**Background**

Glass processors and glazing shops move heavy sheets from racks to tables and frames. They need a vacuum lifter that hangs from a hoist, so that one person can pick up, turn and tilt a sheet. We are a specialist maker and sell through dealers, whose fitters service the lifters with hand tools.

**Goals**

- Lift 455 kg of glass, in sheets up to 20 mm thick and from 1.8 x 1.2 m upward.
- Powered tilt through 90 degrees, upright to flat, within 30 s.
- Endless rotation by hand, with at most 200 N at the sheet, held at each quarter turn. The hold must take a full sheet gripped 40 mm off centre.
- Hold twice the rated load in every position, as is the rule for vacuum lifting gear, at the lowest vacuum shown as safe. Take friction on glass as 0.5.
- After a power cut, sound an alarm at once and hold the sheet for 5 minutes.

**Constraints**

- Hangs on the hook of a 1 t hoist: 22 mm thick, 19 mm inside radius.
- From hook to glass at most 1.5 m in any position.
- Own mass at most 140 kg, so that a loaded lifter stays under 600 kg on customers' cranes.
- Passes a 1 m doorway after being broken down without tools.
- Steered by hand, with up to 300 N on a grip.
- One 120 V outlet, at most 5 A running.
- Indoor use only, in dry workshops.
- 150 a year, at a works cost of at most 4,500 dollars.

We saw, laser-cut, fold, weld, turn, mill and paint in house. Regular suppliers provide castings, forgings, mouldings, gears, springs, hydraulics and electronics.

---

**How much suction, and where**

The full sheet weighs 455 x 9.81 = 4,464 N. It is hardest to hold 27 degrees from upright, where it slides and also pulls away from the pads, so I size them there. I set "safe to lift" at 61 kPa: at 54 kPa eight pads would hold an upright sheet 2.01 times, but this one only 1.8 times. A pad that seals on a 230 mm circle pulls 0.0415 m2 x 61 kPa = 2.53 kN. Six pads give 1.5 times the load and eight give 2.03, so it is eight. Four pads would need 325 mm circles and would support a flat sheet in only four places.

The pads sit in pairs on four arms of an X, 31 degrees from level, at radii of 492 and 768 mm. Over the 255 mm rims that spreads 1,572 x 1,046 mm, inside the smallest sheet. The arms are 45 mm square tube, 3 mm thick, in 51 mm sockets with 150 mm of overlap. One clevis pin and one self-closing coupling free each arm by hand. With a flat sheet an arm is weakest at its inner pad's 28 mm hole: 558 N x 276 mm = 154 N m, or 46 MPa even without the boss welded into it.

Each pad is EPDM moulded onto a 12 mm aluminium back. Steel backs would add 14 kg over the eight. A ball 18 mm from the glass gives 5 degrees of swivel, and a sprung stem gives 7 mm of float, which also takes up the play of the arms.

**Turning by hand**

A slewing ring would turn easily, but it is dear for something moved slowly by hand, and the cost aim rules it out. I use a 45 mm spindle in two flanged composite bushes, with a 220 mm acetal disc between the turning index plate and the fixed thrust disc. The centre of an upright 20 mm sheet hangs 73 mm behind that disc, so the overturning moment there is 326 N m and the disc's edge takes about 3 kN. The spindle goes through the index plate from behind, so its 100 mm flange carries the load and the six screws only locate it. A nut sets 0.2 mm of end play.

A sprung 16 mm pin drops into one of four holes at 125 mm radius. A full sheet 40 mm off centre puts 179 N m on it, or 1.43 kN. The spring needs about 44 N at full pull, and the lever brings that down to 14 N at the hand.

**Tilting a full sheet**

The spindle and its rotary union reach 180 mm forward of the pads, so I put the tilt axis at 200 mm. Two short 25 mm pins leave the middle open for hoses. A 20 mm sheet has its centre 210 mm from that axis: 4,464 N x 0.21 m = 937 N m, plus about 95 for the lifter's own parts, makes 1,032 N m.

A gearmotor on the axis would put this torque through a pin: in 25 mm that is 336 MPa of shear, so the shaft and reducer both grow. A linear actuator on a crank keeps that torque out of the pins. With the crank pin 101 mm behind the axis and 102 mm above it, the lever is 121 mm upright and 86 mm flat, and 90 degrees take just 200 mm of stroke. Upright, the pull is 1,032 / 0.1206 = 8.6 kN; flat, it is almost nothing. The actuator is rated 10 kN moving and 30 kN at rest, has a load brake, and runs at 9 mm/s. A centred sheet pulls on it. Flat and 40 mm off centre, a full sheet can also push it, with 179 / 0.086 = 2.1 kN, well within its rating. Welded blocks stop the head just past both ends.

**A bar with a window**

One square tube would push the actuator out in front. Two 60 x 30 x 4 mm uprights, 130 mm apart inside, let the 66 mm wide actuator hang between them. Three rungs tie them together: the lowest holds the actuator, the lower two the control box, and the top one, with the uprights, the eye plates. Just below the lowest rung the pair bends under 1.84 kN x 0.54 m + 3.1 kN x 0.055 m = 1.16 kN m, or 62 MPa. The hook bears on a waisted spool 1,081 mm above the hub. Flat glass lies 200 mm below the axis, so hook to glass is 1,281 mm.

Two handles reach down from the head to grips at the operator's side. A 300 N push at a grip's outer end gives 128 MPa in its 16 mm bar.

**Making 150 a year**

Castings would need patterns for the head, frame and bar, so these are sawn tube and laser-cut plate, MIG welded and powder coated. The places that must be true are machined after welding, such as the disc's seats, the hub bores, the tilt pivots and the latch bore. The index plate and thrust disc are therefore cut from 10 mm plate and faced 1 mm. Pins, spindle, washer and nut are turned from heat-treated 42CrMo4. Boxes and brackets are folded sheet.

I buy the actuator, pump, valves, union, couplings, bushes, switches, supply, pendant and labels.

**Air and wires**

One vacuum circuit is usual indoors; a second would double hoses, valve and tank. Air runs in 8 mm tube from the pads through couplings, manifold, hollow spindle, union, filter, hand slide valve, tank and check valve to the pump. The pump starts below 65 kPa and stops at 72. Release takes two actions, unlocking and sliding, and a power cut can't work the valve. The 1.1 litre tank can take in 0.043 litres of free air before it falls from 65 to 61 kPa, which allows a leak of 9 ml a minute over 5 minutes. A 9 V battery keeps the buzzer alive without mains.

Hoses across the tilt axis hang in slack bows, and the actuator's cable makes one loose turn. No wire crosses the rotation axis, so there is no slip ring. Tilt buttons and stop sit on a pendant whose lead pulls out to 1.4 m, so that the operator can step back from the moving sheet.

**Putting it together**

The weldments are finished and coated, then bushed. The latch goes into the head, the actuator into the bar, and the head between the legs, with shims to take up the welded gap. The pad frame's spindle passes through the wear disc and head and takes its washer, nut and union. Arms with pads slide in. Valve, tank, pump and box follow, then hoses and cables. Actuator, hoses and pump come off with hand tools. The pads' stem screws are held by strong threadlocker and need heat, and a worn bush needs pressing out.

**Check against the brief**

- Twice the load: met by sum for a centred sheet, as long as the switch for "safe" holds its setting. At 61 kPa the sheet is held 2.27 times upright and 4.5 times flat, and least at 27 degrees from upright: 20.28 kN / (4.46 kN x (sin 27 + 2 cos 27)) = 2.03. The loaded lifter's lean of about 7 degrees brings the upright figure down to 2.2. The setting is still below the 65 kPa at which the pump starts, but the tank allows only 9 ml a minute above it. Twice the load needs 60.1 kPa, so whether the switch keeps within 0.9 kPa must still be checked. A sheet gripped off centre has less in hand, and 2.03 leaves little to lose: that must be worked out pad by pad, and the setting raised if it comes under twice. That and the friction are to be tested.
- Smallest sheet: met, with 77 mm or more to each edge.
- Tilt: the time is met, with 90 degrees between bar and head in 22 s of the 30 allowed. The full range is missed with a full load, because the lifter leans in the hook: the sheet goes from about 7 degrees off upright to about 2 degrees short of level. Tilting the head 7 degrees back won't do: the pad frame reaches 258 mm up, 25 mm behind the uprights, and meets them at under 6. The hook's eye must move back instead, as far as a tall sheet leaves room, with more tilt at the flat end; the lean that remains and the actuator's pull are to be worked out. Overloads above about 540 kg are held but not tilted.
- Rotation: endless, held every 90 degrees, met. With a centred sheet I estimate 80 N m of friction, or about 100 N at an outer pad; to be tested. A full sheet 40 mm off centre adds up to 179 N m, and then the 200 N is missed at an outer pad, with about 340 N. At the sheet's edge it is met: 455 kg at 20 mm cover 9.1 m2, so half the longer side is at least 1.5 m, and 259 / 1.5 = 173 N.
- Off-centre hold: met, about 13 MPa where the pin bears, against 355 in the plate, and 1.43 kN x 7 mm / 396 mm3 = 25 MPa where it bends, against 650.
- Power cut: the alarm is met by the battery, which a relay connects as it drops out and which feeds the buzzer for 0.55 Ah / 0.02 A = 27 hours; the 5 minutes are to be tested.
- Hook: met, the 32 mm waist fits its 38 mm inside width, and its 22 mm thickness goes between eye plates 60 mm apart.
- Hook to glass: met, 1,281 mm against 1,500.
- Mass: estimated at 110 to 120 kg against 140, so at most 575 kg loaded against 600; to be weighed.
- Doorway: met, 832 mm over the sockets against 1,000.
- Grip load: met, 128 MPa against 355.
- Supply: not shown yet. 13.4 A x 24 V = 322 W stays under 5 A only if the power supply's efficiency times its power factor is above 322 / 600 = 0.54. Its specification gives neither, so it must call for power factor correction.
- Hand-tool service: met, except for the pressed bushes and the pads' stem screws, which need heat. That stays open: the screws need a lock that a spanner undoes, such as a tab washer under a hexagon head, and the fitters a screw puller for the bushes.
- Cost: not costed; parts and hours must be priced against the 4,500 dollars before release. Plain bearings, one circuit, welded stock and a bought actuator serve it.

The model has three weak spots. A torn hose vents all eight pads, so this is no lifter for building sites. Indoors too that drops the sheet, and two circuits wouldn't surely save it: at 61 kPa four pads hold a full one just 1.02 times at worst. So a label on the control box's lid forbids anyone under a sheet or where it can fall, and has the hoses looked over before each shift; the manual must say the same. But whoever turns a sheet by hand stands where it can fall, so the hazard stays open. Flow-stop valves at the manifold's four ports, to leave six pads working after an arm's hose tears, must be worked out, and so must a safeguard for the hoses beyond the union. The centre of a full upright sheet, 20 mm thick, hangs 155 mm behind the hook, so the lifter leans about 7 degrees, the sheet's top away from the operator. And the latch holds a sheet but is no brake: the hand must slow the sheet first. Off centre, a full sheet turns by itself once unlatched, 179 N m against 80, so a hand must hold it before the lever is pulled, with about 130 N at an outer pad, or 179 / 0.768 = 233 N if there were no friction. A label on the lever carries that warning, and says that a sheet too heavy to hold must be set down and gripped nearer its centre.

**A full sheet still leans**

The hook's eye further back and the wider tilt aren't in the model that follows. Both hold up its release, and so do the check on the switch for "safe" and the other points left open above.

design.py (build123d, millimetres) builds the pieces and their assembly, and ends with product, the parts list, where each made piece names the folder of its shop programs. Its other words: bodies: what moves as one, the first standing still; joins: how the copies of a body hold; joints: a tree, each at 0 in the pose drawn; after: joints that move first; holds_by: the pair that keeps a setting, or hand, or load; stops: copies that meet at the end of a range; loops: pins that close a linkage; springs: their two ends; cables: drawn only; order: each copy with the way it comes from, and how far; show: about six seconds of the product at work; stands: false if it is held, hung or bolted down; mounted: what a wall, door or bench holds; along: threaded on before the wire is fixed; in_place: wound, tied or threaded where it sits; carries: the load of its use; yearly: how many are made in a year; spec: the ratings, loads, sizes and flows of such a product; drives: what moves each axis; tools: tool points with their payload. Part 1 of 4:

FILE: design.py
"""Hoist-hung vacuum glass lifter: eight pads, 455 kg, endless hand rotation, powered 90 degree tilt."""
from math import acos, atan, cos, degrees, pi, radians, sin, sqrt

from build123d import *


# Places are (x, w, h): x to the right, w from the pad faces toward the operator, h up from the hub.
# Turned outlines are lists of (diameter, z).
PLATE, THICK_PLATE, SHEET, THIN_SHEET = 8, 12, 3, 2
WELD_PLAY = 0.3  # a cut hole over the piece that is welded into it
WELD_VENT, LEAD_IN = 5, 0.8  # vent of a closed tube, chamfer of a bored seat
STRETCH, PLUG_PRESS = 0.5, 0.08  # rubber under what it grips, a plug over its tube
DOWEL_PRESS = 0.02  # a reamed hole under its dowel
DRILL_POINT = 0.3  # length of a 118 degree point, in diameters
PITCH = {3: 0.5, 4: 0.7, 5: 0.8, 6: 1, 16: 2, 36: 2}
CLEAR = {3: 3.2, 4: 4.5, 5: 5.5, 6: 6.6, 16: 16.5, 20: 20.5}
G18, G18_PITCH, G18_DRILL = 9.73, 0.907, 8.8  # ISO 228 G1/8
G14, G14_PITCH, G14_DRILL = 13.16, 1.337, 11.8  # ISO 228 G1/4
HOSE, HOSE_BORE, STRAIGHT_THREAD = 8, 6, 6
FITTING_THREAD, FITTING_AXIS, FITTING_REACH, FITTING_LENGTH, FITTING_GRIP = 8, 22, 23.5, 21, 16

# Pad frame
FRAME, FRAME_TUBE, FRAME_WALL, SOCKET_WALL, FRAME_W = 516, 51, 3, 2.5, 64.5
WINDOW = FRAME - 2 * FRAME_TUBE
RAIL_H = (FRAME - FRAME_TUBE) / 2
ARM_ANGLE = 31
ARMS = [(ARM_ANGLE, -1), (180 - ARM_ANGLE, 1), (180 + ARM_ANGLE, -1), (-ARM_ANGLE, 1)]  # angle, and the side of its hose
ARM_COS, ARM_SIN = cos(radians(ARM_ANGLE)), sin(radians(ARM_ANGLE))
RAIL_LENGTH = 2 * (RAIL_H * ARM_COS - FRAME_TUBE / 2) / ARM_SIN
SOCKET_FROM, SOCKET_TO = FRAME / 2 / ARM_COS, 470
GUSSET_LENGTH = (WINDOW / 2 * ARM_COS - FRAME_TUBE / 2) / ARM_SIN - FRAME / 2
GUSSET_W = 80
ARM_TUBE, ARM_WALL, ARM_FROM, ARM_TO = 45, 3, 320, 836
ARM_PIN, ARM_PIN_HOLE, ARM_PIN_R, ARM_PIN_CROSS = 10, 10.2, 385, 54.5
INDEX_W, INDEX_R, INDEX_HOLE, INDEX_STOPS = 55, 125, 16.5, 4
FACE_STOCK, INDEX_SEATS = 1, (104, 310)  # seats for spindle flange and wear disc, faced after welding
FIXTURE_HOLE, INDEX_FIXTURE, DISC_FIXTURE = 8, 320, 190  # squares of holes that hold the weldments for facing
TAB_R, TAB_T, TAB_SIZE, COUPLING_SIDE, COUPLING_W, COUPLING_TAIL, COUPLING_NOSE = 339, 6, (37, 28), 48, 56.5, 16, 68

# Pads
PAD_RADII = (492, 768)
PAD_RIM, PAD_SEAL, PAD_TREAD, PAD_CROWN = 255, 230, 2.5, 21
LIP_PROUD, LIP_TIP, LIP_ROOT = 5, 2, (106, 9)  # the free lip stands ahead of the tread and flattens on the glass
HUB_HEIGHT = PAD_RADII[1] * ARM_SIN + PAD_RIM / 2
PAD_RINGS, PAD_RING, PAD_CHANNELS = (20, 38, 66, 86), 8, 6  # tread that carries the glass
BACK_D, BACK_W, BACK_T = 190, 6, 12
PAD_PLATE_D, PAD_PLATE_T, PORT_WINDOW = 160, 6, 22
PAD_SCREW_R, PAD_SCREWS, PAD_TAP, PAD_DRILL, PAD_PORT_R, SCREEN_D = 65, 6, 9.5, 11, 52, 12
BALL_W = BACK_W + BACK_T
BALL_SEAT, BALL_D, BALL_FLAT, STEM_SHANK, STEM_D, STEM_SHOULDER, STEM_END = 20, 19.9, 8, 14.5, 11.94, 25, 55
STEM_TAP, STEM_DRILL = 15, 18
PAD_FLOAT, PAD_SWIVEL = 7, 5
BALL_PIN, BALL_PIN_LENGTH, BALL_PIN_Z = 4, 28, -4  # keys the stem to the pad against its screw's torque
BALL_SLOT, BALL_SLOT_DEPTH = (34, 8), 8
PEG_D, PEG_SLEEVE, PEG_HOLE = 10, 26, 21.5  # a peg in the arm's rear wall ends the pad's turn at PAD_SWIVEL
PEG_RADII = (PAD_RADII[0] + PAD_SCREW_R, PAD_RADII[1] - PAD_SCREW_R)
BOSS_D, BOSS_HOLE, BOSS_BORE, BOSS_SEAT, BOSS_WELL = 27.8, 28, 12, 8, 14
BOSS_OUTSIDE = [(BOSS_D - 2, 0), (BOSS_D, 1), (BOSS_D, ARM_TUBE - 1), (BOSS_D - 2, ARM_TUBE)]
BOSS_INSIDE = [(23.5, 0), (22.5, 0.5), (22.5, BOSS_SEAT), (BOSS_BORE + 0.8, BOSS_SEAT), (BOSS_BORE, BOSS_SEAT + 0.4),
               (BOSS_BORE, ARM_TUBE - BOSS_WELL), (20, ARM_TUBE - BOSS_WELL), (20, ARM_TUBE - 0.5), (21, ARM_TUBE)]
PAD_SPRING = dict(wire=2, outer=21, active_coils=4, free_length=32, fitted_length=26)
COIL_FROM, COIL_TO, COIL_R, COIL_TURNS, COIL_SIDE = 560, 700, 25, 7, 54
HOSE_TURN_AT = (441, 50, 48)  # a turn of hose lets the inner pad swivel and its coupling come apart

# Rotation hub
JOURNAL, JOURNAL_PLAY, BUSH_SEAT, BUSH_FLANGE, BUSH_LIP, BUSH_LENGTH = 45, 0.04, 50, 58, 2.5, 16  # f7 in ISO 3547 bushes
SLEEVE_D, SLEEVE_W, SLEEVE_LENGTH, SLEEVE_MOUTH = 70, 67, 47, 2
FLANGE_D, FLANGE_T, FLANGE_SCREW_R, FLANGE_SCREWS = 100, 9, 42, 6
SPINDLE_W = INDEX_W - FLANGE_T
END_PLAY, TAKE_UP = 0.2, 1.5  # the nut sets the play: the washer stands clear of the shoulder
THRUST_Z = SLEEVE_W + SLEEVE_LENGTH + BUSH_LIP + END_PLAY - SPINDLE_W
SPINDLE_SHOULDER = THRUST_Z - END_PLAY - TAKE_UP
SPINDLE_LENGTH, SPINDLE_THREAD, SPINDLE_BORE, UNION_TAP, UNION_DRILL = 94, 36, 8, 12, 16
SPINDLE_OUTSIDE = [(FLANGE_D - 1, 0), (FLANGE_D, 0.5), (FLANGE_D, FLANGE_T - 0.5), (FLANGE_D - 1, FLANGE_T),
                   (JOURNAL - JOURNAL_PLAY, FLANGE_T), (JOURNAL - JOURNAL_PLAY, SPINDLE_SHOULDER - 1),
                   (JOURNAL - JOURNAL_PLAY - 2, SPINDLE_SHOULDER), (SPINDLE_THREAD, SPINDLE_SHOULDER),
                   (SPINDLE_THREAD, SPINDLE_LENGTH - 1.5), (SPINDLE_THREAD - 3, SPINDLE_LENGTH)]
THRUST_D, THRUST_BORE, THRUST_T = 72, 36.2, 6
NUT_D, NUT_T, NUT_PIN_R, NUT_PIN, NUT_PIN_DEPTH = 64, 16, 25, 6, 6
KEYWAYS, NUT_LOCKS = 4, 3  # a hole in the nut meets a keyway every 30 degrees, or 0.17 mm
KEYWAY, KEYWAY_R, KEYWAY_LENGTH, LOCK_TIP_R, LOCK_LENGTH = 6.2, 15, 15, 13.7, 16
LOCK_Z = THRUST_Z + THRUST_T + NUT_T / 2
WEAR_D, WEAR_T, DISC_D, DISC_SEAT = 220, 3, 304, 226
DISC_W = INDEX_W + PLATE + WEAR_T
MANIFOLD_AF, MANIFOLD_T, MANIFOLD_SCREW_R, MANIFOLD_WELL, MANIFOLD_DEPTH = 55, 20, 20, 12, 15
MANIFOLD_PORTS, MANIFOLD_WAY, MANIFOLD_TAP, MANIFOLD_DRILL, PORT_TAP, PORT_DRILL = (30, 150, 210, 330), 5, 6, 7.5, 10, 13
SEAL_BORE, SEAL_CORD, SEAL_GROOVE, SEAL_DEPTH = 18, 2, 3, 1.5
UNION_D, UNION_PORT_Z, UNION_FLATS = 36, 30, 29
STAY_X, STAY_RISE, STAY_WIDTH, STAY_FOOT, STAY_PLAY, STAY_ACCESS = 68, 52, 48, 26, 0.5, 11  # torque arm of the union
STAY_SCREWS = [(-52, -13), (-52, 13)]

# Tilt head and drive
HEAD_W, HEAD_WIDTH, HEAD_TOP, HEAD_BOTTOM = 94, 404, 196, -174
HEAD_FRONT = HEAD_W + PLATE
CHEEK_X, CHEEK_FRONT, CHEEK_TOP, CHEEK_BOTTOM = 118, 242, 186, -160
TILT_W, TILT_RANGE = 200, 90
TILT_PIN, TILT_PLAY, TILT_STUD, TILT_STUD_LENGTH, TILT_JOURNAL, TILT_HEAD, TILT_HEAD_T, TILT_FLATS = 25, 0.04, 16, 38, 25, 38, 8, 32
TILT_PIN_OUTSIDE = [(TILT_STUD - 3, -TILT_STUD_LENGTH), (TILT_STUD, 1.5 - TILT_STUD_LENGTH), (TILT_STUD, 0),
                    (TILT_PIN - TILT_PLAY - 1, 0), (TILT_PIN - TILT_PLAY, 0.5), (TILT_PIN - TILT_PLAY, TILT_JOURNAL),
                    (TILT_HEAD, TILT_JOURNAL), (TILT_HEAD, TILT_JOURNAL + TILT_HEAD_T - 1), (TILT_HEAD - 2, TILT_JOURNAL + TILT_HEAD_T)]
TILT_HOLE, TILT_BUSH_SEAT, TILT_BUSH_LIP = 16.1, 32, 3.5
TILT_SHIM = 2  # 0 to 4 a side, picked to leave 0.5 of play in the welded fork
CRANK_W, CRANK_H, ANCHOR_W = 99, 102, 185  # 90 degrees take the whole stroke
ACTUATOR_SHUT, STROKE, ACTUATOR_EYE, ACTUATOR_TUBE, MOTOR_OFFSET, GEARBOX_FROM, GEARBOX_TO = 400, 200, 32, 50, 60, 24, 79
ACTUATOR_HOLE, MOTOR_LENGTH = 16.2, 115
CABLE_TURN_AT, CABLE_TURN_R, CABLE_TURN_PITCH = (0, 256, 505), 38, 40  # a turn of cable follows the actuator's swing
ANCHOR_H = CRANK_H + sqrt(ACTUATOR_SHUT ** 2 - (ANCHOR_W - CRANK_W) ** 2)
LUG_X, LUG_R, LUG_HOLE, LUG_FOOT = ACTUATOR_EYE / 2 + 0.5, 20, 16.2, 50  # the pin's play takes up what the welding jig leaves
CLIP_X, CLIP_GROOVE, CLIP_T, CLIP_SLOT, EYE_PIN, EYE_PIN_END = LUG_X + PLATE + 0.5, 12, 1.3, 1.35, 15.95, 30  # DIN 6799 size 12
EYE_PIN_OUTSIDE = [(EYE_PIN - 2, -EYE_PIN_END), (EYE_PIN, 1 - EYE_PIN_END), (EYE_PIN, EYE_PIN_END - 1), (EYE_PIN - 2, EYE_PIN_END)]
LEG_X, LEG_R = 124, 35
STOP, STOP_LENGTH, STOP_GAP = 20, 18, 1.5  # two degrees beyond the end switches
STOPS = [(TILT_W - LEG_R - STOP_GAP - STOP / 2, 38), (TILT_W + 26, -LEG_R - STOP_GAP - STOP / 2)]

# Rotation latch
GUIDE_D, GUIDE_LENGTH, GUIDE_BORE, GUIDE_REAMED, GUIDE_DEPTH, GUIDE_TAIL = 32, 84, 16, 68, 70, 10.2
LATCH_D, LATCH_BODY, LATCH_MANDREL, LATCH_TAIL, LATCH_LENGTH, LATCH_TRAVEL, LEVER_PIN = 15.92, 45, 11.5, 10, 106, 10, 6
LATCH_STEP = DISC_W + GUIDE_DEPTH - LATCH_TRAVEL - INDEX_W
LATCH_OUTSIDE = [(LATCH_D - 2, 0), (LATCH_D, 1), (LATCH_D, LATCH_BODY - 0.5), (LATCH_D - 1, LATCH_BODY), (LATCH_MANDREL, LATCH_BODY),
                 (LATCH_MANDREL, LATCH_STEP), (LATCH_TAIL, LATCH_STEP), (LATCH_TAIL, LATCH_LENGTH - 0.5), (LATCH_TAIL - 1, LATCH_LENGTH)]
LATCH_SPRING = dict(wire=1.4, outer=14.6, active_coils=9, free_length=50, fitted_length=36)
LEVER_W = DISC_W + GUIDE_LENGTH + LEVER_PIN / 2
LEVER_H, LEVER_WIDTH, LEVER_DEPTH, LEVER_AXIS, LEVER_ENDS = -158, 40, 28, 18, (-10, 110)
LEVER_ARM = -INDEX_R - LEVER_H
LEVER_SWING = degrees(atan(LATCH_TRAVEL / LEVER_ARM))
POST_SIZE, POST_LENGTH = (32, 18), 63
LEVER_GRIP, LEVER_GRIP_LENGTH, LEVER_GRIP_Y, LEVER_SCREW_X = 12, 134, 101, 7
LEVER_LABEL, LEVER_LABEL_Y = (30, 90), 42  # on the flat of the lever, below its grip

# Lower handles and what they carry
HANDLE_X, HANDLE_TUBE, HANDLE_WALL, HANDLE_TOP, GRIP_H, STUB_END = 178, 35, 4, -20, -413, 238
HANDLE_W = HEAD_FRONT + HANDLE_TUBE / 2
GRIP_W, GRIP_BAR, GRIP_HOLE, GRIP_BAR_LENGTH, GRIP_D, GRIP_FROM, GRIP_LENGTH = 216, 16, 16.2, 218, 24, 40, 162
HANDLE_CLAMP_H = -50
FILTER, FILTER_H, FILTER_SCREW = 40, -135, (6, 12)
GROMMET_HOLE = 14
STATION, STATION_H = (50, 190, 46), -245  # a pendant, parked on the handle by its magnets
STATION_BUTTONS, STATION_GLAND = (10, -35), (7, 20)
MAGNET_D, MAGNET_T, MAGNET_Y = 16, 5, 60
LEAD, SPIRAL_R, SPIRAL_TURNS, SPIRAL_ENDS = 4.5, 8, 34, ((140, 254, 180), (194, 224, 10))  # the pendant's lead pulls out to 1.4 m
VALVE_X, VALVE_W, VALVE_LENGTH, VALVE_RISE, VALVE_TRAVEL, VALVE_LOCK_Z, VALVE_LOCK = 168, 212, 80, 24, 20, 30, 3.3
VALVE_BRACKET, VALVE_NOSE = 34, 9  # M16 x 1.5 bulkhead noses carry the valve, so that no vacuum joint does
MOUNT, MOUNT_SCREWS = (72, 40), [(-16, 0), (16, 0)]  # welded pads for valve bracket and pump shelf

# Lift bar
UPRIGHT, BAR_WALL, UPRIGHT_X, BAR_W, BAR_BOTTOM, BAR_TOP = (60, 30), 4, 80, 145, 210, 1024
BAR_INNER, BAR_OUTER, BAR_FRONT, BAR_BACK = UPRIGHT_X - UPRIGHT[1] / 2, UPRIGHT_X + UPRIGHT[1] / 2, BAR_W + UPRIGHT[0] / 2, BAR_W - UPRIGHT[0] / 2
RUNG, RUNG_WALL, RUNG_HEIGHTS, BOX_SCREW_X = 60, 5, (570, 690, 994), 45
YOKE, YOKE_H, CLAMP_X, CLAMP, CLAMP_BORE_X = 50, 235, 78, (34, 22, 16), 10
YOKE_NOTCH, YOKE_NOTCH_R = 10, 4  # room in the yoke's back for the actuator's tube when the pads lie flat
LEG_KNEE, LEG_BEND, LEG_BEND_R = 264, 18, 36
GUARD = (200, 98)
EYE_H, EYE_R, EYE_BOLT = 1097, 44, 20
SPOOL_D, SPOOL_WAIST, SPOOL = 44, 32, 59  # takes the saddle of a 1 t hoist hook
SPOOL_SHIM = (RUNG - SPOOL) / 2  # picked to suit the welded gap
SPOOL_OUTSIDE = [(SPOOL_D - 1, 0), (SPOOL_D, 0.5), (SPOOL_D, 6), (SPOOL_WAIST, 20), (SPOOL_WAIST, SPOOL - 20), (SPOOL_D, SPOOL - 6),
                 (SPOOL_D, SPOOL - 0.5), (SPOOL_D - 1, SPOOL)]
LOOP_D, LOOP_WALL, LOOP_BEND, LOOP_REACH, LOOP_SPLAY, LOOP_W, LOOP_HEIGHTS = 22, 2, 90, 206, 45, 143, (388, 1003)
LOOP_START, LOOP_SOCKET, LOOP_SOCKET_WALL, LOOP_SOCKET_LENGTH = 14, 26.9, 2.3, 36
TANK_X, TANK_W, TANK_H, TANK_D, TANK_WALL, TANK_LENGTH, TANK_CAP, TANK_PORT = -142, 205, 431, 102, 2, 144, 6, 28
SADDLE_HEIGHTS, BAND_HEIGHTS, BAND = (462, 508), (444, 522), 12
SHELF_H, SHELF_W, SHELF, SHELF_T, SHELF_MOUNT = 412, 145, (140, 76, 76), 4, 44
BUFFER, BUFFER_STUD, BUFFERS = 15, 10, [(x, y) for x in (58, 122) for y in (-25, 25)]
PUMP_HEAD_X, PUMP_TOP, PUMP_END, PUMP_AXIS = 56, 122, 150, 44
CHECK_VALVE = 36

# Control box; places in it are measured from the middle of its back
BOX, BOX_T, BOX_H, LID_FRONT, LID_SKIRT, LID_PLAY = (153, 233, 124), 1.5, 676, 127, 24, 0.75
LID_PEG_HOLE = 7.5  # the lid is screwed flat on the right wall; its play lies on the left, where two screw heads locate it
WIRE_TURN_R = 17  # slack in the lid's leads: it comes 100 mm off the box while they are connected
LID_SCREW_Y, LID_SCREW_Z, CLINCH_HOLE, STANDOFF_HOLE, STANDOFF = 85, 112, 5.4, 4.2, 10
LAMP_Y, LAMP_XS, LAMP_HOLE, LAMP_DEPTH, LAMP_POLES = 72, (-45, 0, 45), 22.3, 42, 6  # IEC 60947-5-1 panel hole
SWITCH_AT, SWITCH_HOLE, SWITCH_DEPTH, SWITCH_POLES = (-42, -8), 12.3, 34, 10
GAUGE_AT, GAUGE_HOLE, GAUGE_DEPTH = (0, -39), 40.5, 27
LID_LABEL, LID_LABEL_Y = (130, 40), -90  # below the gauge
GLAND_XS, GLAND_Z, MAINS_GLAND, GLAND_LENGTH = (-58, -29, 0, 29, 58), 78, (96, 60), 25
VENTS, VENT = (-80, -70, -60, -50, -40), (50, 4)
PLUG_CLIP, PLUG_OFF, PLUG_D, PLUG_FACE, PLUG_LENGTH = (-45, 88), 42, 40, -15, 78
SUPPLY, SUPPLY_Y, SUPPLY_TAP, SUPPLY_SCREWS = (130, 86, 43), 67, 4, [(x, y) for x in (-45, 45) for y in (-12, 28)]
SUPPLY_POLES, SUPPLY_POLE_Y, SUPPLY_POLE_Z = dict(L=-50, N=-40, PE=-30, minus=30, plus=40), -36, 24
EARTH_AT, LID_EARTH_AT, RING_REACH, RING_T, LOCK_NUT_M4 = (0, 11), (0, 30), 18, 0.8, 5
BOARD, BOARD_Y, BOARD_HOLES = (134, 90, 1.6), -47, [(x, y) for x in (-61, 14, 61) for y in (-39, 39)]
PLUGS = dict(supply=(45, 37, 2), pump=(47, -35, 3), actuator=(-3, -35, 4), battery=(-34, -2, 2), tank=(-14, -18, 3),
             pendant=(30, -35, 4), sensor=(-12, 37, 5), panel=(-42, 37, 6))  # x, y, poles: no plug fits another's header
POWER_PLUGS = ("supply", "pump", "actuator")
BATTERY, BATTERY_PLAY = (26.5, 17.5, 48.5), 0.5  # IEC 6LR61 at its largest
DRAWER, DRAWER_AT, DRAWER_FLANGE, DRAWER_SCREW, DRAWER_WALL, DRAWER_POLES = (33, 23, 54), (-40, 49), (58, 27, 2), 23, 1.2, 6.35
BATTERY_Y, BATTERY_Z = (DRAWER[1] - BATTERY[1] - BATTERY_PLAY) / 2 - DRAWER_WALL, -DRAWER_WALL
POWER_PITCH, SIGNAL_PITCH, POWER_HEIGHT, SIGNAL_HEIGHT = 5.08, 2.5, 22, 10


# Places

def point(x, w, h):
    return Vector(x, -w, HUB_HEIGHT + h)


def facing(origin, z, x):
    return Plane(origin, x_dir=x, z_dir=z).location


RIGHT, LEFT, FRONT, REAR, UP, DOWN = (1, 0, 0), (-1, 0, 0), (0, -1, 0), (0, 1, 0), (0, 0, 1), (0, 0, -1)
FLIP = Rot(180, 0, 0)


def front(x, w, h, turn=0):
    """z toward the operator, x to the right, y up."""
    return facing(point(x, w, h), FRONT, RIGHT) * Rot(0, 0, turn)


def side(x, w, h):
    """z to the left, x toward the operator, y up."""
    return facing(point(x, w, h), LEFT, FRONT)


def outward(hand, x, w, h):
    """z away from the middle, on the left (-1) or right (1)."""
    return facing(point(hand * x, w, h), (hand, 0, 0), FRONT)


def on_arm(angle, r, aside, w):
    """z toward the operator, x out along the arm."""
    return front(0, w, 0, angle) * Pos(r, aside)


def circle_of(r, count):
    return [(r * cos(2 * pi * k / count), r * sin(2 * pi * k / count)) for k in range(count)]


# Features

def rod(d, z0, z1, mode=Mode.ADD):
    with Locations((0, 0, (z0 + z1) / 2)):
        Cylinder(d / 2, abs(z1 - z0), mode=mode)


def bore(d, z0, z1):
    rod(d, z0, z1, Mode.SUBTRACT)


def drilled(d, depth):
    """A blind hole down from z = 0 that ends in the drill's point."""
    bore(d, -depth, 0)
    with Locations((0, 0, -depth)):
        Cone(0, d / 2, DRILL_POINT * d, align=(Align.CENTER, Align.CENTER, Align.MAX), mode=Mode.SUBTRACT)


def block(length, width, z0, z1, mode=Mode.ADD):
    with Locations((0, 0, (z0 + z1) / 2)):
        Box(length, width, abs(z1 - z0), mode=mode)


def hexagon(flats, z0, z1, mode=Mode.ADD):
    with BuildSketch(Plane.XY.offset(z0)) as outline:
        RegularPolygon(flats / 2, 6, major_radius=False)
    extrude(outline.sketch, z1 - z0, mode=mode)


def turned(outside, inside=None):
    inside = inside or [(0, outside[0][1]), (0, outside[-1][1])]
    with BuildSketch(Plane.XZ) as section:
        Polygon(*[(d / 2, z) for d, z in outside + inside[::-1]], align=None)
    revolve(section.sketch, Axis.Z)


def chamfered(d, length, edge=0.5):
    """A plain diameter with both ends broken; a negative edge for a bore."""
    return [(d - 2 * edge, 0), (d, abs(edge)), (d, length - abs(edge)), (d - 2 * edge, length)]


def sawn(section, length, start=0, end=0):
    """Stock along x from 0, its ends mitred about z."""
    extrude(section, length + 100, both=True)
    for x, mitre, keep in ((0, start, Keep.TOP), (length, end, Keep.BOTTOM)):
        split(bisect_by=Plane((x, 0, 0), z_dir=(cos(radians(mitre)), -sin(radians(mitre)), 0)), keep=keep)


def box_section(width, height, wall):
    with BuildSketch(Plane.YZ) as section:
        RectangleRounded(width, height, 2 * wall)
        RectangleRounded(width - 2 * wall, height - 2 * wall, wall, mode=Mode.SUBTRACT)
    return section.sketch


def fold(at, heading, width, outline, t, r, angle=90):
    """Folds a flange up from the edge at `at`, which faces `heading`; the outline's y runs on from the end of the bend."""
    edge = Plane((*at, 0), x_dir=(sin(radians(heading)), -cos(radians(heading)), 0), z_dir=UP)
    axis = Axis((*at, t + r), edge.x_dir)
    revolve(Face.make_rect(width, t, Plane((*at, t / 2), x_dir=edge.x_dir, z_dir=edge.y_dir)), axis, angle)
    extrude(outline.moved(edge.location).rotate(axis, angle), t, dir=Vector(UP).rotate(Axis((0, 0, 0), edge.x_dir), angle))


# Pad frame

def make_frame_rail():
    with BuildPart() as rail:
        sawn(box_section(FRAME_TUBE, FRAME_TUBE, FRAME_WALL), RAIL_LENGTH, ARM_ANGLE - 90, 90 - ARM_ANGLE)
        with Locations((RAIL_LENGTH / 2, 0)):
            bore(WELD_VENT, -FRAME_TUBE, 0)
    return rail.part


def make_frame_post():
    with BuildPart() as post:
        sawn(box_section(FRAME_TUBE, FRAME_TUBE, FRAME_WALL), WINDOW)
        with Locations((WINDOW / 2, 0)):
            bore(WELD_VENT, -FRAME_TUBE, 0)
    return post.part


def make_arm_socket():
    with BuildPart() as socket:
        sawn(box_section(FRAME_TUBE, FRAME_TUBE, SOCKET_WALL), SOCKET_TO - SOCKET_FROM, ARM_ANGLE)
        with Locations((ARM_PIN_R - SOCKET_FROM, 0)):
            Hole(ARM_PIN_HOLE / 2)
    return socket.part


def make_gusset():
    with BuildPart() as gusset:
        with BuildSketch():
            Polygon((0, 0), (0, -GUSSET_LENGTH * ARM_SIN / ARM_COS), (GUSSET_LENGTH, 0), align=None)
            fillet(vertices(), 1.5)
        extrude(amount=SHEET)
    return gusset.part


def make_index_plate():
    with BuildPart() as plate:
        with BuildSketch(Plane.XY.offset(-FACE_STOCK)):
            RectangleRounded(WINDOW, WINDOW, 6)
        extrude(amount=PLATE + 2 * FACE_STOCK)
        bore(INDEX_SEATS[0], -FACE_STOCK, 0)
        bore(INDEX_SEATS[1], PLATE, PLATE + FACE_STOCK)
        Hole(JOURNAL / 2)
        chamfer(plate.faces().filter_by(Axis.Z).sort_by(Axis.Z)[1].inner_wires()[0].edges(), LEAD_IN)
        with GridLocations(INDEX_FIXTURE, INDEX_FIXTURE, 2, 2):
            Hole(FIXTURE_HOLE / 2)
        with PolarLocations(INDEX_R, INDEX_STOPS):
            Hole(INDEX_HOLE / 2)
        with PolarLocations(FLANGE_SCREW_R, FLANGE_SCREWS):
            Hole(6 / 2)  # M6
    return plate.part


def make_coupling_tab():
    with BuildPart() as tab:
        with BuildSketch():
            with Locations((FRAME_TUBE / 2 - COUPLING_SIDE, 0)):
                Rectangle(*TAB_SIZE, align=(Align.MIN, Align.CENTER))
            fillet(vertices().group_by(Axis.X)[-1], 8)
        extrude(amount=TAB_T)
        Hole(CLEAR[16] / 2)
    return tab.part


def make_extension_arm():
    with BuildPart() as arm:
        sawn(box_section(ARM_TUBE, ARM_TUBE, ARM_WALL), ARM_TO - ARM_FROM)
        with Locations((ARM_PIN_R - ARM_FROM, 0)):
            Hole(ARM_PIN_HOLE / 2)
        with Locations(*[(r - ARM_FROM, 0) for r in PAD_RADII]):
            Hole(BOSS_HOLE / 2)
        with Locations(*[(r - ARM_FROM, 0) for r in PEG_RADII]):
            bore(PEG_HOLE, -ARM_TUBE, 0)
    return arm.part


# Pads

def make_pad_boss():
    with BuildPart() as boss:
        turned(BOSS_OUTSIDE, BOSS_INSIDE)
    return boss.part


def make_pad_stem():
    with BuildPart() as stem:
        Sphere(BALL_D / 2)
        split(bisect_by=Plane.XY.offset(-BALL_FLAT))
        rod(STEM_SHANK, 0, STEM_SHOULDER)
        rod(STEM_D, STEM_SHOULDER, STEM_END)
        chamfer(stem.faces().sort_by(Axis.Z)[-1].edges(), 0.5)
        bore(6, STEM_END - STEM_TAP, STEM_END)  # M6
        bore(6 - PITCH[6], STEM_END - STEM_DRILL, STEM_END)
        with Locations(facing((0, 0, BALL_PIN_Z), RIGHT, REAR)):
            Hole((BALL_PIN - DOWEL_PRESS) / 2)
    return stem.part


def coil_spring(wire, outer, fitted_length, **_):
    with BuildPart() as spring:
        rod(outer, 0, fitted_length)
        Hole(outer / 2 - wire)
    return spring.part


def make_pad_spring():
    return coil_spring(**PAD_SPRING)


def make_pad_back():
    with BuildPart() as back:
        rod(BACK_D, BACK_W, BALL_W)
        with Locations((0, 0, BALL_W)):
            Sphere(BALL_SEAT / 2, mode=Mode.SUBTRACT)
        with BuildSketch(Plane.XY.offset(BALL_W)):
            SlotOverall(*BALL_SLOT)
        extrude(amount=-BALL_SLOT_DEPTH, mode=Mode.SUBTRACT)
        with PolarLocations(PAD_SCREW_R, PAD_SCREWS):  # M6, blind, so that no screw opens into the vacuum
            bore(6, BALL_W - PAD_TAP, BALL_W)
            bore(6 - PITCH[6], BALL_W - PAD_DRILL, BALL_W)
        with Locations((0, PAD_PORT_R)):
            Hole(G18 / 2)
    return back.part


def pad_section():
    """Half of the rubber's free section, without its tread; on the glass the lip lies flat from the seal circle outward."""
    rim, seal, back, plate = PAD_RIM / 2, PAD_SEAL / 2, BACK_D / 2, PAD_PLATE_D / 2 + 0.5
    relief = back + 7
    with BuildSketch(Plane.XZ) as section:
        with BuildLine():
            Polyline((back - 1, PAD_CROWN), (plate + 0.5, PAD_CROWN), (plate, BALL_W), (back, BALL_W), (back, BACK_W), (0, BACK_W),
                     (0, PAD_TREAD), (back + 3, PAD_TREAD), (relief, LIP_PROUD * (seal - relief) / (rim - seal)),
                     (rim, -LIP_PROUD), (rim, LIP_TIP - LIP_PROUD), LIP_ROOT)
            RadiusArc(LIP_ROOT, (back - 1, PAD_CROWN), -16)
        make_face()
    return section.sketch


def pad_tread():
    with BuildSketch() as tread:
        for r in PAD_RINGS[::-1]:
            Circle(r + PAD_RING / 2)
            Circle(r - PAD_RING / 2, mode=Mode.SUBTRACT)
        with PolarLocations(BACK_D / 4, PAD_CHANNELS, 30):
            Rectangle(BACK_D / 2, 6, mode=Mode.SUBTRACT)
    return tread.sketch


def make_pad_rubber():
    with BuildPart() as rubber:
        revolve(pad_section(), Axis.Z)
        extrude(pad_tread(), PAD_TREAD)
        with Locations((0, PAD_PORT_R)):
            bore(SCREEN_D - STRETCH, 0, BACK_W)
    return rubber.part


def make_pad_plate():
    with BuildPart() as plate:
        rod(PAD_PLATE_D, 0, PAD_PLATE_T)
        Sphere(BALL_SEAT / 2, mode=Mode.SUBTRACT)
        with PolarLocations(PAD_SCREW_R, PAD_SCREWS):
            Hole(CLEAR[6] / 2)
        with Locations((0, PAD_PORT_R)):
            Hole(PORT_WINDOW / 2)
    return plate.part


# Rotation hub

def make_spindle():
    with BuildPart() as spindle:
        turned(SPINDLE_OUTSIDE)
        Hole(SPINDLE_BORE / 2)
        bore(G14, SPINDLE_LENGTH - UNION_TAP, SPINDLE_LENGTH)
        bore(G14_DRILL, SPINDLE_LENGTH - UNION_DRILL, SPINDLE_LENGTH)
        with PolarLocations(FLANGE_SCREW_R, FLANGE_SCREWS):
            Hole(CLEAR[6] / 2)
        with PolarLocations(MANIFOLD_SCREW_R, 2, 90):  # M4
            bore(4, 0, MANIFOLD_TAP)
            bore(4 - PITCH[4], 0, MANIFOLD_DRILL)
        with BuildSketch(Plane.XY.offset(SPINDLE_LENGTH)):  # keyways for the nut's set screw
            with PolarLocations(KEYWAY_R + KEYWAY, KEYWAYS):
                SlotCenterToCenter(2 * KEYWAY, KEYWAY)
        extrude(amount=-KEYWAY_LENGTH, mode=Mode.SUBTRACT)
    return spindle.part


def make_thrust_washer():
    with BuildPart() as washer:
        turned(chamfered(THRUST_D, THRUST_T), chamfered(THRUST_BORE, THRUST_T, -0.5))
    return washer.part


def make_spindle_nut():
    with BuildPart() as nut:
        turned(chamfered(NUT_D, NUT_T, 1), chamfered(SPINDLE_THREAD, NUT_T, -0.5))
        with PolarLocations(NUT_PIN_R, 2):
            bore(NUT_PIN, NUT_T - NUT_PIN_DEPTH, NUT_T)  # for a face spanner
        with Locations(*nut_locks()):
            bore(6, -NUT_D / 2, 0)  # M6
    return nut.part


def nut_locks():
    return [Rot(0, 0, 360 * k / NUT_LOCKS) * facing((0, NUT_D / 2, NUT_T / 2), REAR, RIGHT) for k in range(NUT_LOCKS)]


def make_wear_disc():
    with BuildPart() as disc:
        rod(WEAR_D, 0, WEAR_T)
        Hole(BUSH_FLANGE / 2 + 0.2)
    return disc.part


def make_manifold():
    with BuildPart() as manifold:
        hexagon(MANIFOLD_AF, -MANIFOLD_T, 0)
        bore(MANIFOLD_WELL, -MANIFOLD_DEPTH, 0)
        with BuildSketch():
            Circle(SEAL_BORE / 2 + SEAL_GROOVE)
            Circle(SEAL_BORE / 2, mode=Mode.SUBTRACT)
        extrude(amount=-SEAL_DEPTH, mode=Mode.SUBTRACT)
        with PolarLocations(MANIFOLD_SCREW_R, 2, 90):
            Hole(CLEAR[4] / 2)
        with Locations(*manifold_ports()):
            bore(G18, -PORT_TAP, 0)
            drilled(G18_DRILL, PORT_DRILL)
            bore(MANIFOLD_WAY, 2 - MANIFOLD_AF / 2, 0)
    return manifold.part


def manifold_ports():
    return [Rot(0, 0, a) * facing((MANIFOLD_AF / 2, 0, -MANIFOLD_T / 2), RIGHT, REAR) for a in MANIFOLD_PORTS]


def make_hub_sleeve():
    with BuildPart() as sleeve:
        turned(chamfered(SLEEVE_D, SLEEVE_LENGTH), chamfered(BUSH_SEAT, SLEEVE_LENGTH, -SLEEVE_MOUTH))
    return sleeve.part


# Tilt head

def make_thrust_disc():
    with BuildPart() as disc:
        rod(DISC_D, -FACE_STOCK, PLATE + FACE_STOCK)
        bore(DISC_SEAT, PLATE, PLATE + FACE_STOCK)
        Hole((SLEEVE_D + WELD_PLAY) / 2)
        with GridLocations(DISC_FIXTURE, DISC_FIXTURE, 2, 2):
            Hole(FIXTURE_HOLE / 2)
        with Locations((0, -INDEX_R)):
            Hole((GUIDE_D + WELD_PLAY) / 2)
    return disc.part


def make_head_plate():
    up = (Align.CENTER, Align.MIN)
    with BuildPart() as plate:
        with BuildSketch():
            with Locations((0, HEAD_BOTTOM)):
                RectangleRounded(HEAD_WIDTH, HEAD_TOP - HEAD_BOTTOM, 12, align=up)
            with Locations((0, LUG_FOOT)):  # the crank lugs pass here
                Rectangle(2 * (LUG_X + PLATE), HEAD_TOP, align=up, mode=Mode.SUBTRACT)
            with Locations((0, CRANK_H - 16)):  # room for the actuator's tube
                RectangleRounded(ACTUATOR_TUBE + 16, HEAD_TOP, 5, align=up, mode=Mode.SUBTRACT)
            with Locations((2 * EYE_PIN_END, CRANK_H)):  # the rod's pin slides out through here
                SlotCenterToCenter(2 * EYE_PIN_END - 8, 20, mode=Mode.SUBTRACT)
        extrude(amount=PLATE)
        Hole((SLEEVE_D + WELD_PLAY) / 2)
        with Locations((0, -INDEX_R)):
            Hole((GUIDE_D + WELD_PLAY) / 2)
        with Locations(*STAY_SCREWS):
            Hole(5 / 2)  # M5
    return plate.part


def make_union_stay():
    """A channel: the foot is screwed to the head plate, and the arm holds the union's housing loosely by its flats."""
    t, up, half = THIN_SHEET, (Align.CENTER, Align.MIN), STAY_RISE / 2 - 2 * THIN_SHEET
    axis = STAY_X - 2 * t
    screws = [(h, axis + x) for x, h in STAY_SCREWS]
    with BuildPart() as stay:
        block(2 * half, STAY_WIDTH, 0, t)
        with BuildSketch(mode=Mode.PRIVATE) as foot:
            Rectangle(STAY_WIDTH, STAY_FOOT - 2 * t, align=up)
            fillet(vertices().group_by(Axis.Y)[-1], 4)
            with Locations(*screws):
                Circle(CLEAR[5] / 2, mode=Mode.SUBTRACT)
        with BuildSketch(mode=Mode.PRIVATE) as arm:
            Rectangle(STAY_WIDTH, axis + STAY_WIDTH / 2, align=up)
            fillet(vertices().group_by(Axis.Y)[-1], 20)
            with Locations(*screws):
                Circle(STAY_ACCESS / 2, mode=Mode.SUBTRACT)
            with BuildSketch(mode=Mode.SUBTRACT), Locations((0, axis)):
                Circle(UNION_D / 2 + STAY_PLAY)
                Rectangle(STAY_WIDTH, UNION_FLATS + 2 * STAY_PLAY, mode=Mode.INTERSECT)
        fold((-half, 0), 180, STAY_WIDTH, foot.sketch, t, t)
        fold((half, 0), 0, STAY_WIDTH, arm.sketch, t, t)
    return stay.part


def make_cheek():
    rear, nose = HEAD_FRONT - TILT_W, CHEEK_FRONT - TILT_W
    with BuildPart() as cheek:
        with BuildSketch():
            Polygon((rear, CHEEK_BOTTOM), (nose, CHEEK_BOTTOM), (nose, 60), (rear + 30, CHEEK_TOP), (rear, CHEEK_TOP), align=None)
            fillet(vertices().group_by(Axis.X)[-1], 65)
        extrude(amount=THICK_PLATE)
        Hole(TILT_HOLE / 2)
        with Locations((HEAD_FRONT + HANDLE_TUBE + FILTER / 2 - TILT_W, FILTER_H)):
            Hole(GROMMET_HOLE / 2)
    return cheek.part


def make_crank_lug():
    rear, foot = DISC_W + PLATE + FACE_STOCK - CRANK_W, LUG_FOOT - CRANK_H
    with BuildPart() as lug:
        with BuildSketch():
            with BuildLine():
                Polyline((0, LUG_R), (rear, LUG_R), (rear, foot), (0, foot), (LUG_R, -LUG_R / 2), (LUG_R, 0))
                CenterArc((0, 0), LUG_R, 0, 90)
            make_face()
        extrude(amount=PLATE)
        Hole(LUG_HOLE / 2)
    return lug.part


def make_stop_block():
    with BuildPart() as stop:
        block(STOP, STOP, 0, STOP_LENGTH)
    return stop.part


def make_tilt_pin():
    with BuildPart() as pin:
        turned(TILT_PIN_OUTSIDE)
        with GridLocations(0, TILT_FLATS + 10, 1, 2):
            block(TILT_HEAD, 10, TILT_JOURNAL, TILT_JOURNAL + TILT_HEAD_T, Mode.SUBTRACT)  # spanner flats
    return pin.part


def make_actuator_pin():
    with BuildPart() as pin:
        turned(EYE_PIN_OUTSIDE)
        for end in (-1, 1):
            bore(EYE_PIN + 1, end * CLIP_X, end * (CLIP_X + CLIP_SLOT))
            rod(CLIP_GROOVE, end * CLIP_X, end * (CLIP_X + CLIP_SLOT))
    return pin.part


# Rotation latch

def make_latch_guide():
    with BuildPart() as guide:
        turned(chamfered(GUIDE_D, GUIDE_LENGTH), [(GUIDE_BORE + 1, 0), (GUIDE_BORE, 0.5), (GUIDE_BORE, GUIDE_REAMED), (GUIDE_BORE - 0.3, GUIDE_REAMED),
                                                 (GUIDE_BORE - 0.3, GUIDE_DEPTH), (GUIDE_TAIL, GUIDE_DEPTH), (GUIDE_TAIL, GUIDE_LENGTH)])
    return guide.part


def make_latch_pin():
    with BuildPart() as pin:
        turned(LATCH_OUTSIDE)
        with Locations(facing((0, 0, LEVER_W - INDEX_W), RIGHT, REAR)):
            Hole((LEVER_PIN - DOWEL_PRESS) / 2)
    return pin.part


def make_latch_spring():
    return coil_spring(**LATCH_SPRING)


def make_lever_post():
    with BuildPart() as post:
        block(*POST_SIZE, 0, POST_LENGTH)
        with Locations(facing((0, 0, LEVER_W - HEAD_FRONT), RIGHT, REAR)):
            Hole((LEVER_PIN - DOWEL_PRESS) / 2)
    return post.part


def make_latch_lever():
    t, length, middle = THIN_SHEET, LEVER_ENDS[1] - LEVER_ENDS[0], sum(LEVER_ENDS) / 2
    with BuildPart() as lever:
        with Locations((0, middle)):
            block(LEVER_WIDTH - 4 * t, length, 0, t)
        with Locations((-LEVER_SCREW_X, LEVER_GRIP_Y), (LEVER_SCREW_X, LEVER_GRIP_Y)):
            Hole(CLEAR[5] / 2)
        for hand in (-1, 1):
            with BuildSketch(mode=Mode.PRIVATE) as cheek:
                Rectangle(length, LEVER_DEPTH - 2 * t, align=(Align.CENTER, Align.MIN))
                fillet(vertices().group_by(Axis.Y)[-1], 8)
                with Locations((hand * middle, LEVER_AXIS - 2 * t)):
                    Circle(LEVER_PIN / 2 + 0.15, mode=Mode.SUBTRACT)
                    with Locations((-hand * (LEVER_ARM + 0.75), 0)):
                        SlotCenterToCenter(2.5, LEVER_PIN + 0.3, mode=Mode.SUBTRACT)
            fold((hand * (LEVER_WIDTH / 2 - 2 * t), middle), 90 - 90 * hand, length, cheek.sketch, t, t)
    return lever.part


def make_lever_grip():
    with BuildPart() as grip:
        with BuildSketch(Plane.YZ):
            RectangleRounded(LEVER_GRIP, LEVER_GRIP, 3)
        extrude(amount=LEVER_GRIP_LENGTH / 2, both=True)
        with GridLocations(2 * LEVER_SCREW_X, 0, 2, 1):
            Hole(5 / 2)  # M5
    return grip.part


# Lower handles

def make_left_handle():
    with BuildPart() as handle:
        sawn(box_section(HANDLE_TUBE, HANDLE_TUBE, HANDLE_WALL), HANDLE_TOP - GRIP_H, end=-45)
    return handle.part


def make_right_handle():
    with BuildPart() as handle:
        add(make_left_handle())
        with Locations(facing((HANDLE_TOP - HANDLE_CLAMP_H, 0, 0), REAR, RIGHT)):
            bore(4, 0, HANDLE_TUBE)  # M4 for the line clamp
        with Locations(*[facing((HANDLE_TOP - FILTER_H - FILTER_SCREW[1], 0, k * FILTER_SCREW[0]), REAR, RIGHT) for k in (-1, 1)]):
            bore(4, 0, HANDLE_TUBE)  # M4 for the filter
    return handle.part


def handle_stub(hand):
    with BuildPart() as stub:
        sawn(box_section(HANDLE_TUBE, HANDLE_TUBE, HANDLE_WALL), STUB_END - HANDLE_W, start=45)
        with Locations((GRIP_W - HANDLE_W, 0)):
            bore(GRIP_HOLE, 0, -hand * HANDLE_TUBE)
    return stub.part


def make_left_stub():
    return handle_stub(-1)


def make_right_stub():
    return handle_stub(1)


def make_grip_bar():
    with BuildPart() as bar:
        rod(GRIP_BAR, 0, GRIP_BAR_LENGTH)
    return bar.part


def make_valve_bracket():
    t, span = THIN_SHEET, VALVE_LENGTH
    with BuildPart() as bracket:
        block(span - 2 * t, VALVE_BRACKET, 0, t)
        with Locations(*MOUNT_SCREWS):
            Hole(CLEAR[6] / 2)
        with BuildSketch(mode=Mode.PRIVATE) as ear:
            Rectangle(VALVE_BRACKET, VALVE_RISE + 10, align=(Align.CENTER, Align.MIN))
            fillet(vertices().group_by(Axis.Y)[-1], 6)
            with Locations((0, VALVE_RISE - 2 * t)):  # the valve's nose drops in from above
                Circle(CLEAR[16] / 2, mode=Mode.SUBTRACT)
                Rectangle(CLEAR[16], VALVE_RISE, align=(Align.CENTER, Align.MIN), mode=Mode.SUBTRACT)
        for hand in (-1, 1):
            fold((hand * (span / 2 - t), 0), 90 - 90 * hand, VALVE_BRACKET, ear.sketch, t, t)
    return bracket.part


# Lift bar

def make_upright():
    with BuildPart() as upright:
        sawn(box_section(*UPRIGHT, BAR_WALL), BAR_TOP - BAR_BOTTOM)
    return upright.part


def make_mounting_pad():
    with BuildPart() as pad:
        with BuildSketch():
            RectangleRounded(*MOUNT, 5)
        extrude(amount=PLATE)
        with Locations(*MOUNT_SCREWS):
            Hole(6 / 2)  # M6
    return pad.part


def make_rung():
    with BuildPart() as rung:
        sawn(box_section(RUNG, RUNG, RUNG_WALL), 2 * BAR_INNER)
        with Locations(*[(BAR_INNER + k * BOX_SCREW_X, 0) for k in (-1, 1)]):
            bore(5, 0, RUNG)  # M5 for the box; they also vent the tube
    return rung.part


def make_yoke():
    with BuildPart() as yoke:
        sawn(box_section(YOKE, YOKE, BAR_WALL), 2 * LEG_X)
        with Locations(*[(LEG_X + k * CLAMP_X, 0) for k in (-1, 1)]):
            bore(4, 0, YOKE)  # M4 for the line clamps
        with BuildSketch(Plane.XZ):
            with Locations((LEG_X, -YOKE / 2)):
                RectangleRounded(ACTUATOR_TUBE, 2 * YOKE_NOTCH, YOKE_NOTCH_R)
        extrude(amount=YOKE, both=True, mode=Mode.SUBTRACT)
    return yoke.part


def make_right_leg():
    rear, top = BAR_BACK - TILT_W, UPRIGHT[0] - 4 * BAR_WALL
    width, bend = LEG_R - rear, radians(LEG_BEND)
    slant = (LEG_X - BAR_OUTER - LEG_BEND_R * (1 - cos(bend))) / sin(bend)
    with BuildPart() as leg:
        with BuildSketch():
            with BuildLine():
                Polyline((LEG_R, 0), (LEG_R, LEG_KNEE), (rear, LEG_KNEE), (rear, 130), (-LEG_R, 54), (-LEG_R, 0))
                CenterArc((0, 0), LEG_R, 180, 180)
            make_face()
        extrude(amount=THICK_PLATE)
        Hole(TILT_BUSH_SEAT / 2)
        chamfer(leg.faces().sort_by(Axis.Z)[-1].inner_wires()[0].edges(), LEAD_IN)
        with BuildSketch(mode=Mode.PRIVATE) as shoulder:
            start = 2 * BAR_WALL - width / 2
            Polygon((-width / 2, 0), (width / 2, 0), (start + top, slant), (start, slant), align=None)
        fold((rear + width / 2, LEG_KNEE), 90, width, shoulder.sketch, THICK_PLATE, LEG_BEND_R, LEG_BEND)
    return leg.part


def make_left_leg():
    with BuildPart() as leg:
        mirror(make_right_leg(), Plane.YZ)
    return leg.part


def make_guard():
    with BuildPart() as guard:
        with BuildSketch():
            Rectangle(*GUARD, align=(Align.CENTER, Align.MAX))
            fillet(vertices().group_by(Axis.Y)[0], 20)
        extrude(amount=SHEET)
    return guard.part


def make_eye_plate():
    low, shoulder, neck, half = BAR_TOP - RUNG - EYE_H, BAR_TOP - EYE_H, -40, BAR_OUTER - 2 * BAR_WALL
    with BuildPart() as plate:
        with BuildSketch():
            with BuildLine():
                Polyline((-EYE_R, 0), (-EYE_R, neck), (-half, shoulder), (-half, low), (half, low), (half, shoulder), (EYE_R, neck), (EYE_R, 0))
                CenterArc((0, 0), EYE_R, 0, 180)
            make_face()
            fillet(vertices().filter_by_position(Axis.Y, shoulder - 1, neck + 1), 25)
        extrude(amount=PLATE)
        Hole(CLEAR[EYE_BOLT] / 2)
    return plate.part


def make_lift_spool():
    with BuildPart() as spool:
        turned(SPOOL_OUTSIDE, chamfered(CLEAR[EYE_BOLT], SPOOL, -0.5))
    return spool.part


def make_anchor_lug():
    top, rear = RUNG_HEIGHTS[0] - RUNG / 2 - ANCHOR_H, BAR_BACK + BAR_WALL - ANCHOR_W
    face, toe = BAR_FRONT - ANCHOR_W, top + 16  # the toe runs up the front of the rung
    with BuildPart() as lug:
        with BuildSketch():
            with BuildLine():
                Polyline((LUG_R, 0), (LUG_R, top - 10), (face + 12, toe), (face, toe), (face, top), (rear, top), (rear, top - 12), (-LUG_R / 2, -LUG_R), (0, -LUG_R))
                CenterArc((0, 0), LUG_R, 270, 90)
            make_face()
            fillet(vertices().sort_by_distance((face, top, 0))[0], 2 * RUNG_WALL)
        extrude(amount=PLATE)
        Hole(LUG_HOLE / 2)
    return lug.part


def make_loop():
    height = LOOP_HEIGHTS[1] - LOOP_HEIGHTS[0]
    with BuildPart() as loop:
        with BuildLine(Plane.XZ):
            FilletPolyline((LOOP_START, 0), (LOOP_REACH, 0), (LOOP_REACH, height), (LOOP_START, height), radius=LOOP_BEND)
        with BuildSketch(Plane.YZ.offset(LOOP_START)):
            Circle(LOOP_D / 2)
            Circle(LOOP_D / 2 - LOOP_WALL, mode=Mode.SUBTRACT)
        sweep()
    return loop.part


def make_loop_socket():
    with BuildPart() as socket:
        with BuildSketch(Plane.YZ, mode=Mode.PRIVATE) as section:
            Circle(LOOP_SOCKET / 2)
            Circle(LOOP_SOCKET / 2 - LOOP_SOCKET_WALL, mode=Mode.SUBTRACT)
        sawn(section.sketch, LOOP_SOCKET_LENGTH, LOOP_SPLAY)
    return socket.part


def make_tank_saddle():
    x, y = -BAR_OUTER - TANK_X, TANK_W - BAR_FRONT  # the upright's corner, from the tank's axis
    with BuildPart() as saddle:
        with BuildSketch():
            Polygon((0, 0), (x + 18, 0), (x + 18, y), (x, y), (x, y + 36), (x - 32, y + 36), align=None)
            Circle(TANK_D / 2, mode=Mode.SUBTRACT)
            fillet(vertices().sort_by_distance((x, y, 0))[0], 2 * BAR_WALL)
        extrude(amount=PLATE)
    return saddle.part


def make_tank_shell():
    with BuildPart() as shell:
        rod(TANK_D, 0, TANK_LENGTH)
        Hole(TANK_D / 2 - TANK_WALL)
    return shell.part


def make_tank_cap():
    with BuildPart() as cap:
        rod(TANK_D - 1, 0, TANK_CAP)
        with GridLocations(0, 2 * TANK_PORT, 1, 2):
            Hole(G18 / 2)
    return cap.part


def make_pump_shelf():
    t, (length, width, height) = SHELF_T, SHELF
    with BuildPart() as shelf:
        with BuildSketch():
            with Locations((2 * t, 0)):
                Rectangle(length - 2 * t, width, align=(Align.MIN, Align.CENTER))
            fillet(vertices().group_by(Axis.X)[-1], 10)
            with Locations(*BUFFERS):
                Circle(CLEAR[4] / 2, mode=Mode.SUBTRACT)
        extrude(amount=t)
        with BuildSketch(mode=Mode.PRIVATE) as flange:
            Trapezoid(width, height - 2 * t, 78, align=(Align.CENTER, Align.MIN))
            fillet(vertices().group_by(Axis.Y)[-1], 8)
            with Locations(*[(0, SHELF_MOUNT + x - 2 * t) for x, _ in MOUNT_SCREWS]):
                Circle(CLEAR[6] / 2, mode=Mode.SUBTRACT)
        fold((2 * t, 0), 180, width, flange.sketch, t, t)
    return shelf.part

# Control box

def tray(width, height, depth, holes, slots=()):
    """A tray folded from one blank. holes: (d, along the wall, z) by each wall's heading; slots lie in the right wall."""
    t = BOX_T
    block(width - 4 * t, height - 4 * t, 0, t)
    for heading, half, length in ((0, width / 2, height), (90, height / 2, width), (180, width / 2, height), (270, height / 2, width)):
        with BuildSketch() as wall:
            Rectangle(length - 6 * t, t, align=(Align.CENTER, Align.MIN))  # corner relief
            with Locations((0, t)):
                Rectangle(length - 2 * t - 0.4, depth - 3 * t, align=(Align.CENTER, Align.MIN))
            for d, along, z in holes.get(heading, []):
                with Locations((along, z - 2 * t)):
                    Circle(d / 2, mode=Mode.SUBTRACT)
            for along in slots if heading == 0 else ():
                with Locations((along, depth / 3)):
                    SlotOverall(*VENT, rotation=90, mode=Mode.SUBTRACT)
        edge = ((half - 2 * t) * cos(radians(heading)), (half - 2 * t) * sin(radians(heading)))
        fold(edge, heading, length - 6 * t, wall.sketch, t, t)


BOX_SCREWS = [(k * BOX_SCREW_X, h - BOX_H) for h in RUNG_HEIGHTS[:2] for k in (-1, 1)]
DRAWER_SEAT = facing((DRAWER_AT[0], -BOX[1] / 2, DRAWER_AT[1]), FRONT, RIGHT)


def make_control_box():
    nuts = [(CLINCH_HOLE, k * LID_SCREW_Y, LID_SCREW_Z) for k in (-1, 1)]
    right = [(CLEAR[16], -MAINS_GLAND[0], MAINS_GLAND[1]), (CLINCH_HOLE, -PLUG_CLIP[0], PLUG_CLIP[1])]
    bottom = [*[(CLEAR[16], -x, GLAND_Z) for x in GLAND_XS], *[(CLINCH_HOLE, k * DRAWER_SCREW - DRAWER_AT[0], DRAWER_AT[1]) for k in (-1, 1)]]
    with BuildPart() as box:
        tray(*BOX, {0: nuts + right, 180: nuts, 270: bottom}, [-y for y in VENTS] + [y + 15 for y in VENTS])
        with Locations(DRAWER_SEAT):
            block(DRAWER[0] + 0.5, DRAWER[1] + 0.5, -BOX_T, 0, Mode.SUBTRACT)
        with Locations(*BOX_SCREWS):
            bore(CLEAR[5], 0, BOX_T)
        with Locations((0, SUPPLY_Y)), Locations(*SUPPLY_SCREWS):
            bore(CLEAR[4], 0, BOX_T)
        with Locations((0, BOARD_Y)), Locations(*BOARD_HOLES):
            bore(STANDOFF_HOLE, 0, BOX_T)
        with Locations(EARTH_AT):
            bore(4, 0, BOX_T)
    return box.part


def make_box_lid():
    """Face down: x runs the other way than in the box."""
    pegs, screws = ([(d, k * LID_SCREW_Y, LID_FRONT - LID_SCREW_Z) for k in (-1, 1)] for d in (LID_PEG_HOLE, CLEAR[4]))
    holes = [*[(LAMP_HOLE, x, LAMP_Y) for x in LAMP_XS], (SWITCH_HOLE, *SWITCH_AT), (GAUGE_HOLE, *GAUGE_AT), (4, *LID_EARTH_AT)]
    with BuildPart() as lid:
        tray(BOX[0] + 2 * (BOX_T + LID_PLAY), BOX[1] + 2 * (BOX_T + LID_PLAY), LID_SKIRT, {0: pegs, 180: screws})
        for d, x, y in holes:
            with Locations((-x, y)):
                bore(d, 0, BOX_T)
    return lid.part


def make_relay_board():
    with BuildPart() as board:
        with BuildSketch():
            Rectangle(*BOARD[:2])
            with Locations(*BOARD_HOLES):
                Circle(CLEAR[3] / 2, mode=Mode.SUBTRACT)
        extrude(amount=BOARD[2])
    return board.part


# Bought units: hoist hook, actuator, bushes

HOOK_WIRE, HOOK_R, HOOK_SHANK, HOOK_TOP = 22, 30, 168, 196
HOOK_H = EYE_H - SPOOL_WAIST / 2 + HOOK_R - HOOK_WIRE / 2


def make_hoist_hook():
    with BuildPart() as hook:
        with BuildLine(Plane.XZ):
            saddle = CenterArc((0, 0), HOOK_R, 0, -180)
            back = Line(saddle @ 1, (-HOOK_R, 25))
            neck = JernArc(back @ 1, back % 1, HOOK_R, -60)
            throat = JernArc(neck @ 1, neck % 1, HOOK_R, 60)
            Line(throat @ 1, (0, HOOK_TOP))
        with BuildSketch():
            with Locations((HOOK_R, 0)):
                Circle(HOOK_WIRE / 2)
        sweep()
        rod(32, HOOK_TOP - 12, HOOK_TOP + 1)  # thrust collar
    return hook.part


def make_hook_swivel():
    with BuildPart() as swivel:
        rod(50, HOOK_SHANK, HOOK_SHANK + 52)
        fillet(swivel.edges().filter_by(GeomType.CIRCLE), 11)
        bore(HOOK_WIRE + 0.2, HOOK_SHANK, HOOK_TOP)
        bore(32.2, HOOK_TOP - 12, HOOK_TOP + 1.1)
    return swivel.part


def make_actuator_housing():
    end = ACTUATOR_SHUT - 28
    with BuildPart() as housing:
        with BuildSketch(Plane.XY.offset(GEARBOX_FROM)):
            with Locations((-MOTOR_OFFSET / 2, 0)):
                SlotCenterToCenter(MOTOR_OFFSET, 66)
        extrude(amount=GEARBOX_TO - GEARBOX_FROM)
        fillet(housing.edges().group_by(Axis.Z)[0] + housing.edges().group_by(Axis.Z)[-1], 2.5)
        block(ACTUATOR_EYE, ACTUATOR_EYE, 0, GEARBOX_FROM)
        with Locations(Rot(90, 0, 0)):
            Cylinder(ACTUATOR_EYE / 2, ACTUATOR_EYE)
            Hole(ACTUATOR_HOLE / 2)
        rod(ACTUATOR_TUBE, GEARBOX_TO, end)
        rod(ACTUATOR_TUBE + 3, end - 14, end)  # wiper cap
        bore(ACTUATOR_EYE + 0.2, GEARBOX_TO, end)
        with Locations((-MOTOR_OFFSET, 0)):
            rod(12, GEARBOX_FROM - 10, GEARBOX_FROM)  # cable gland
    return housing.part


def make_actuator_motor():
    with BuildPart() as motor:
        with Locations((-MOTOR_OFFSET, 0)):
            rod(60, GEARBOX_TO, GEARBOX_TO + MOTOR_LENGTH)
        fillet(motor.edges().group_by(Axis.Z)[-1], 4)
    return motor.part


def make_actuator_rod():
    with BuildPart() as ram:
        rod(ACTUATOR_EYE, GEARBOX_TO, ACTUATOR_SHUT + ACTUATOR_EYE / 2 + 2)
        chamfer(ram.edges().group_by(Axis.Z)[-1], 3)
        with Locations(Pos(0, 0, ACTUATOR_SHUT) * Rot(90, 0, 0)):
            Hole(ACTUATOR_HOLE / 2)
    return ram.part


def flanged_bush(inside, outside, length, flange, lip):
    with BuildPart() as bush:
        turned([(outside - 1, lip - length), (outside, lip - length + 1), (outside, 0), (flange, 0), (flange, lip)],
               [(inside + 1, lip - length), (inside, lip - length + 0.5), (inside, lip - 0.5), (inside + 1, lip)])
    return bush.part


def make_hub_bush():
    return flanged_bush(JOURNAL, BUSH_SEAT, BUSH_LENGTH, BUSH_FLANGE, BUSH_LIP)


def make_tilt_bush():
    return flanged_bush(TILT_PIN, TILT_BUSH_SEAT, 20, 39, TILT_BUSH_LIP)
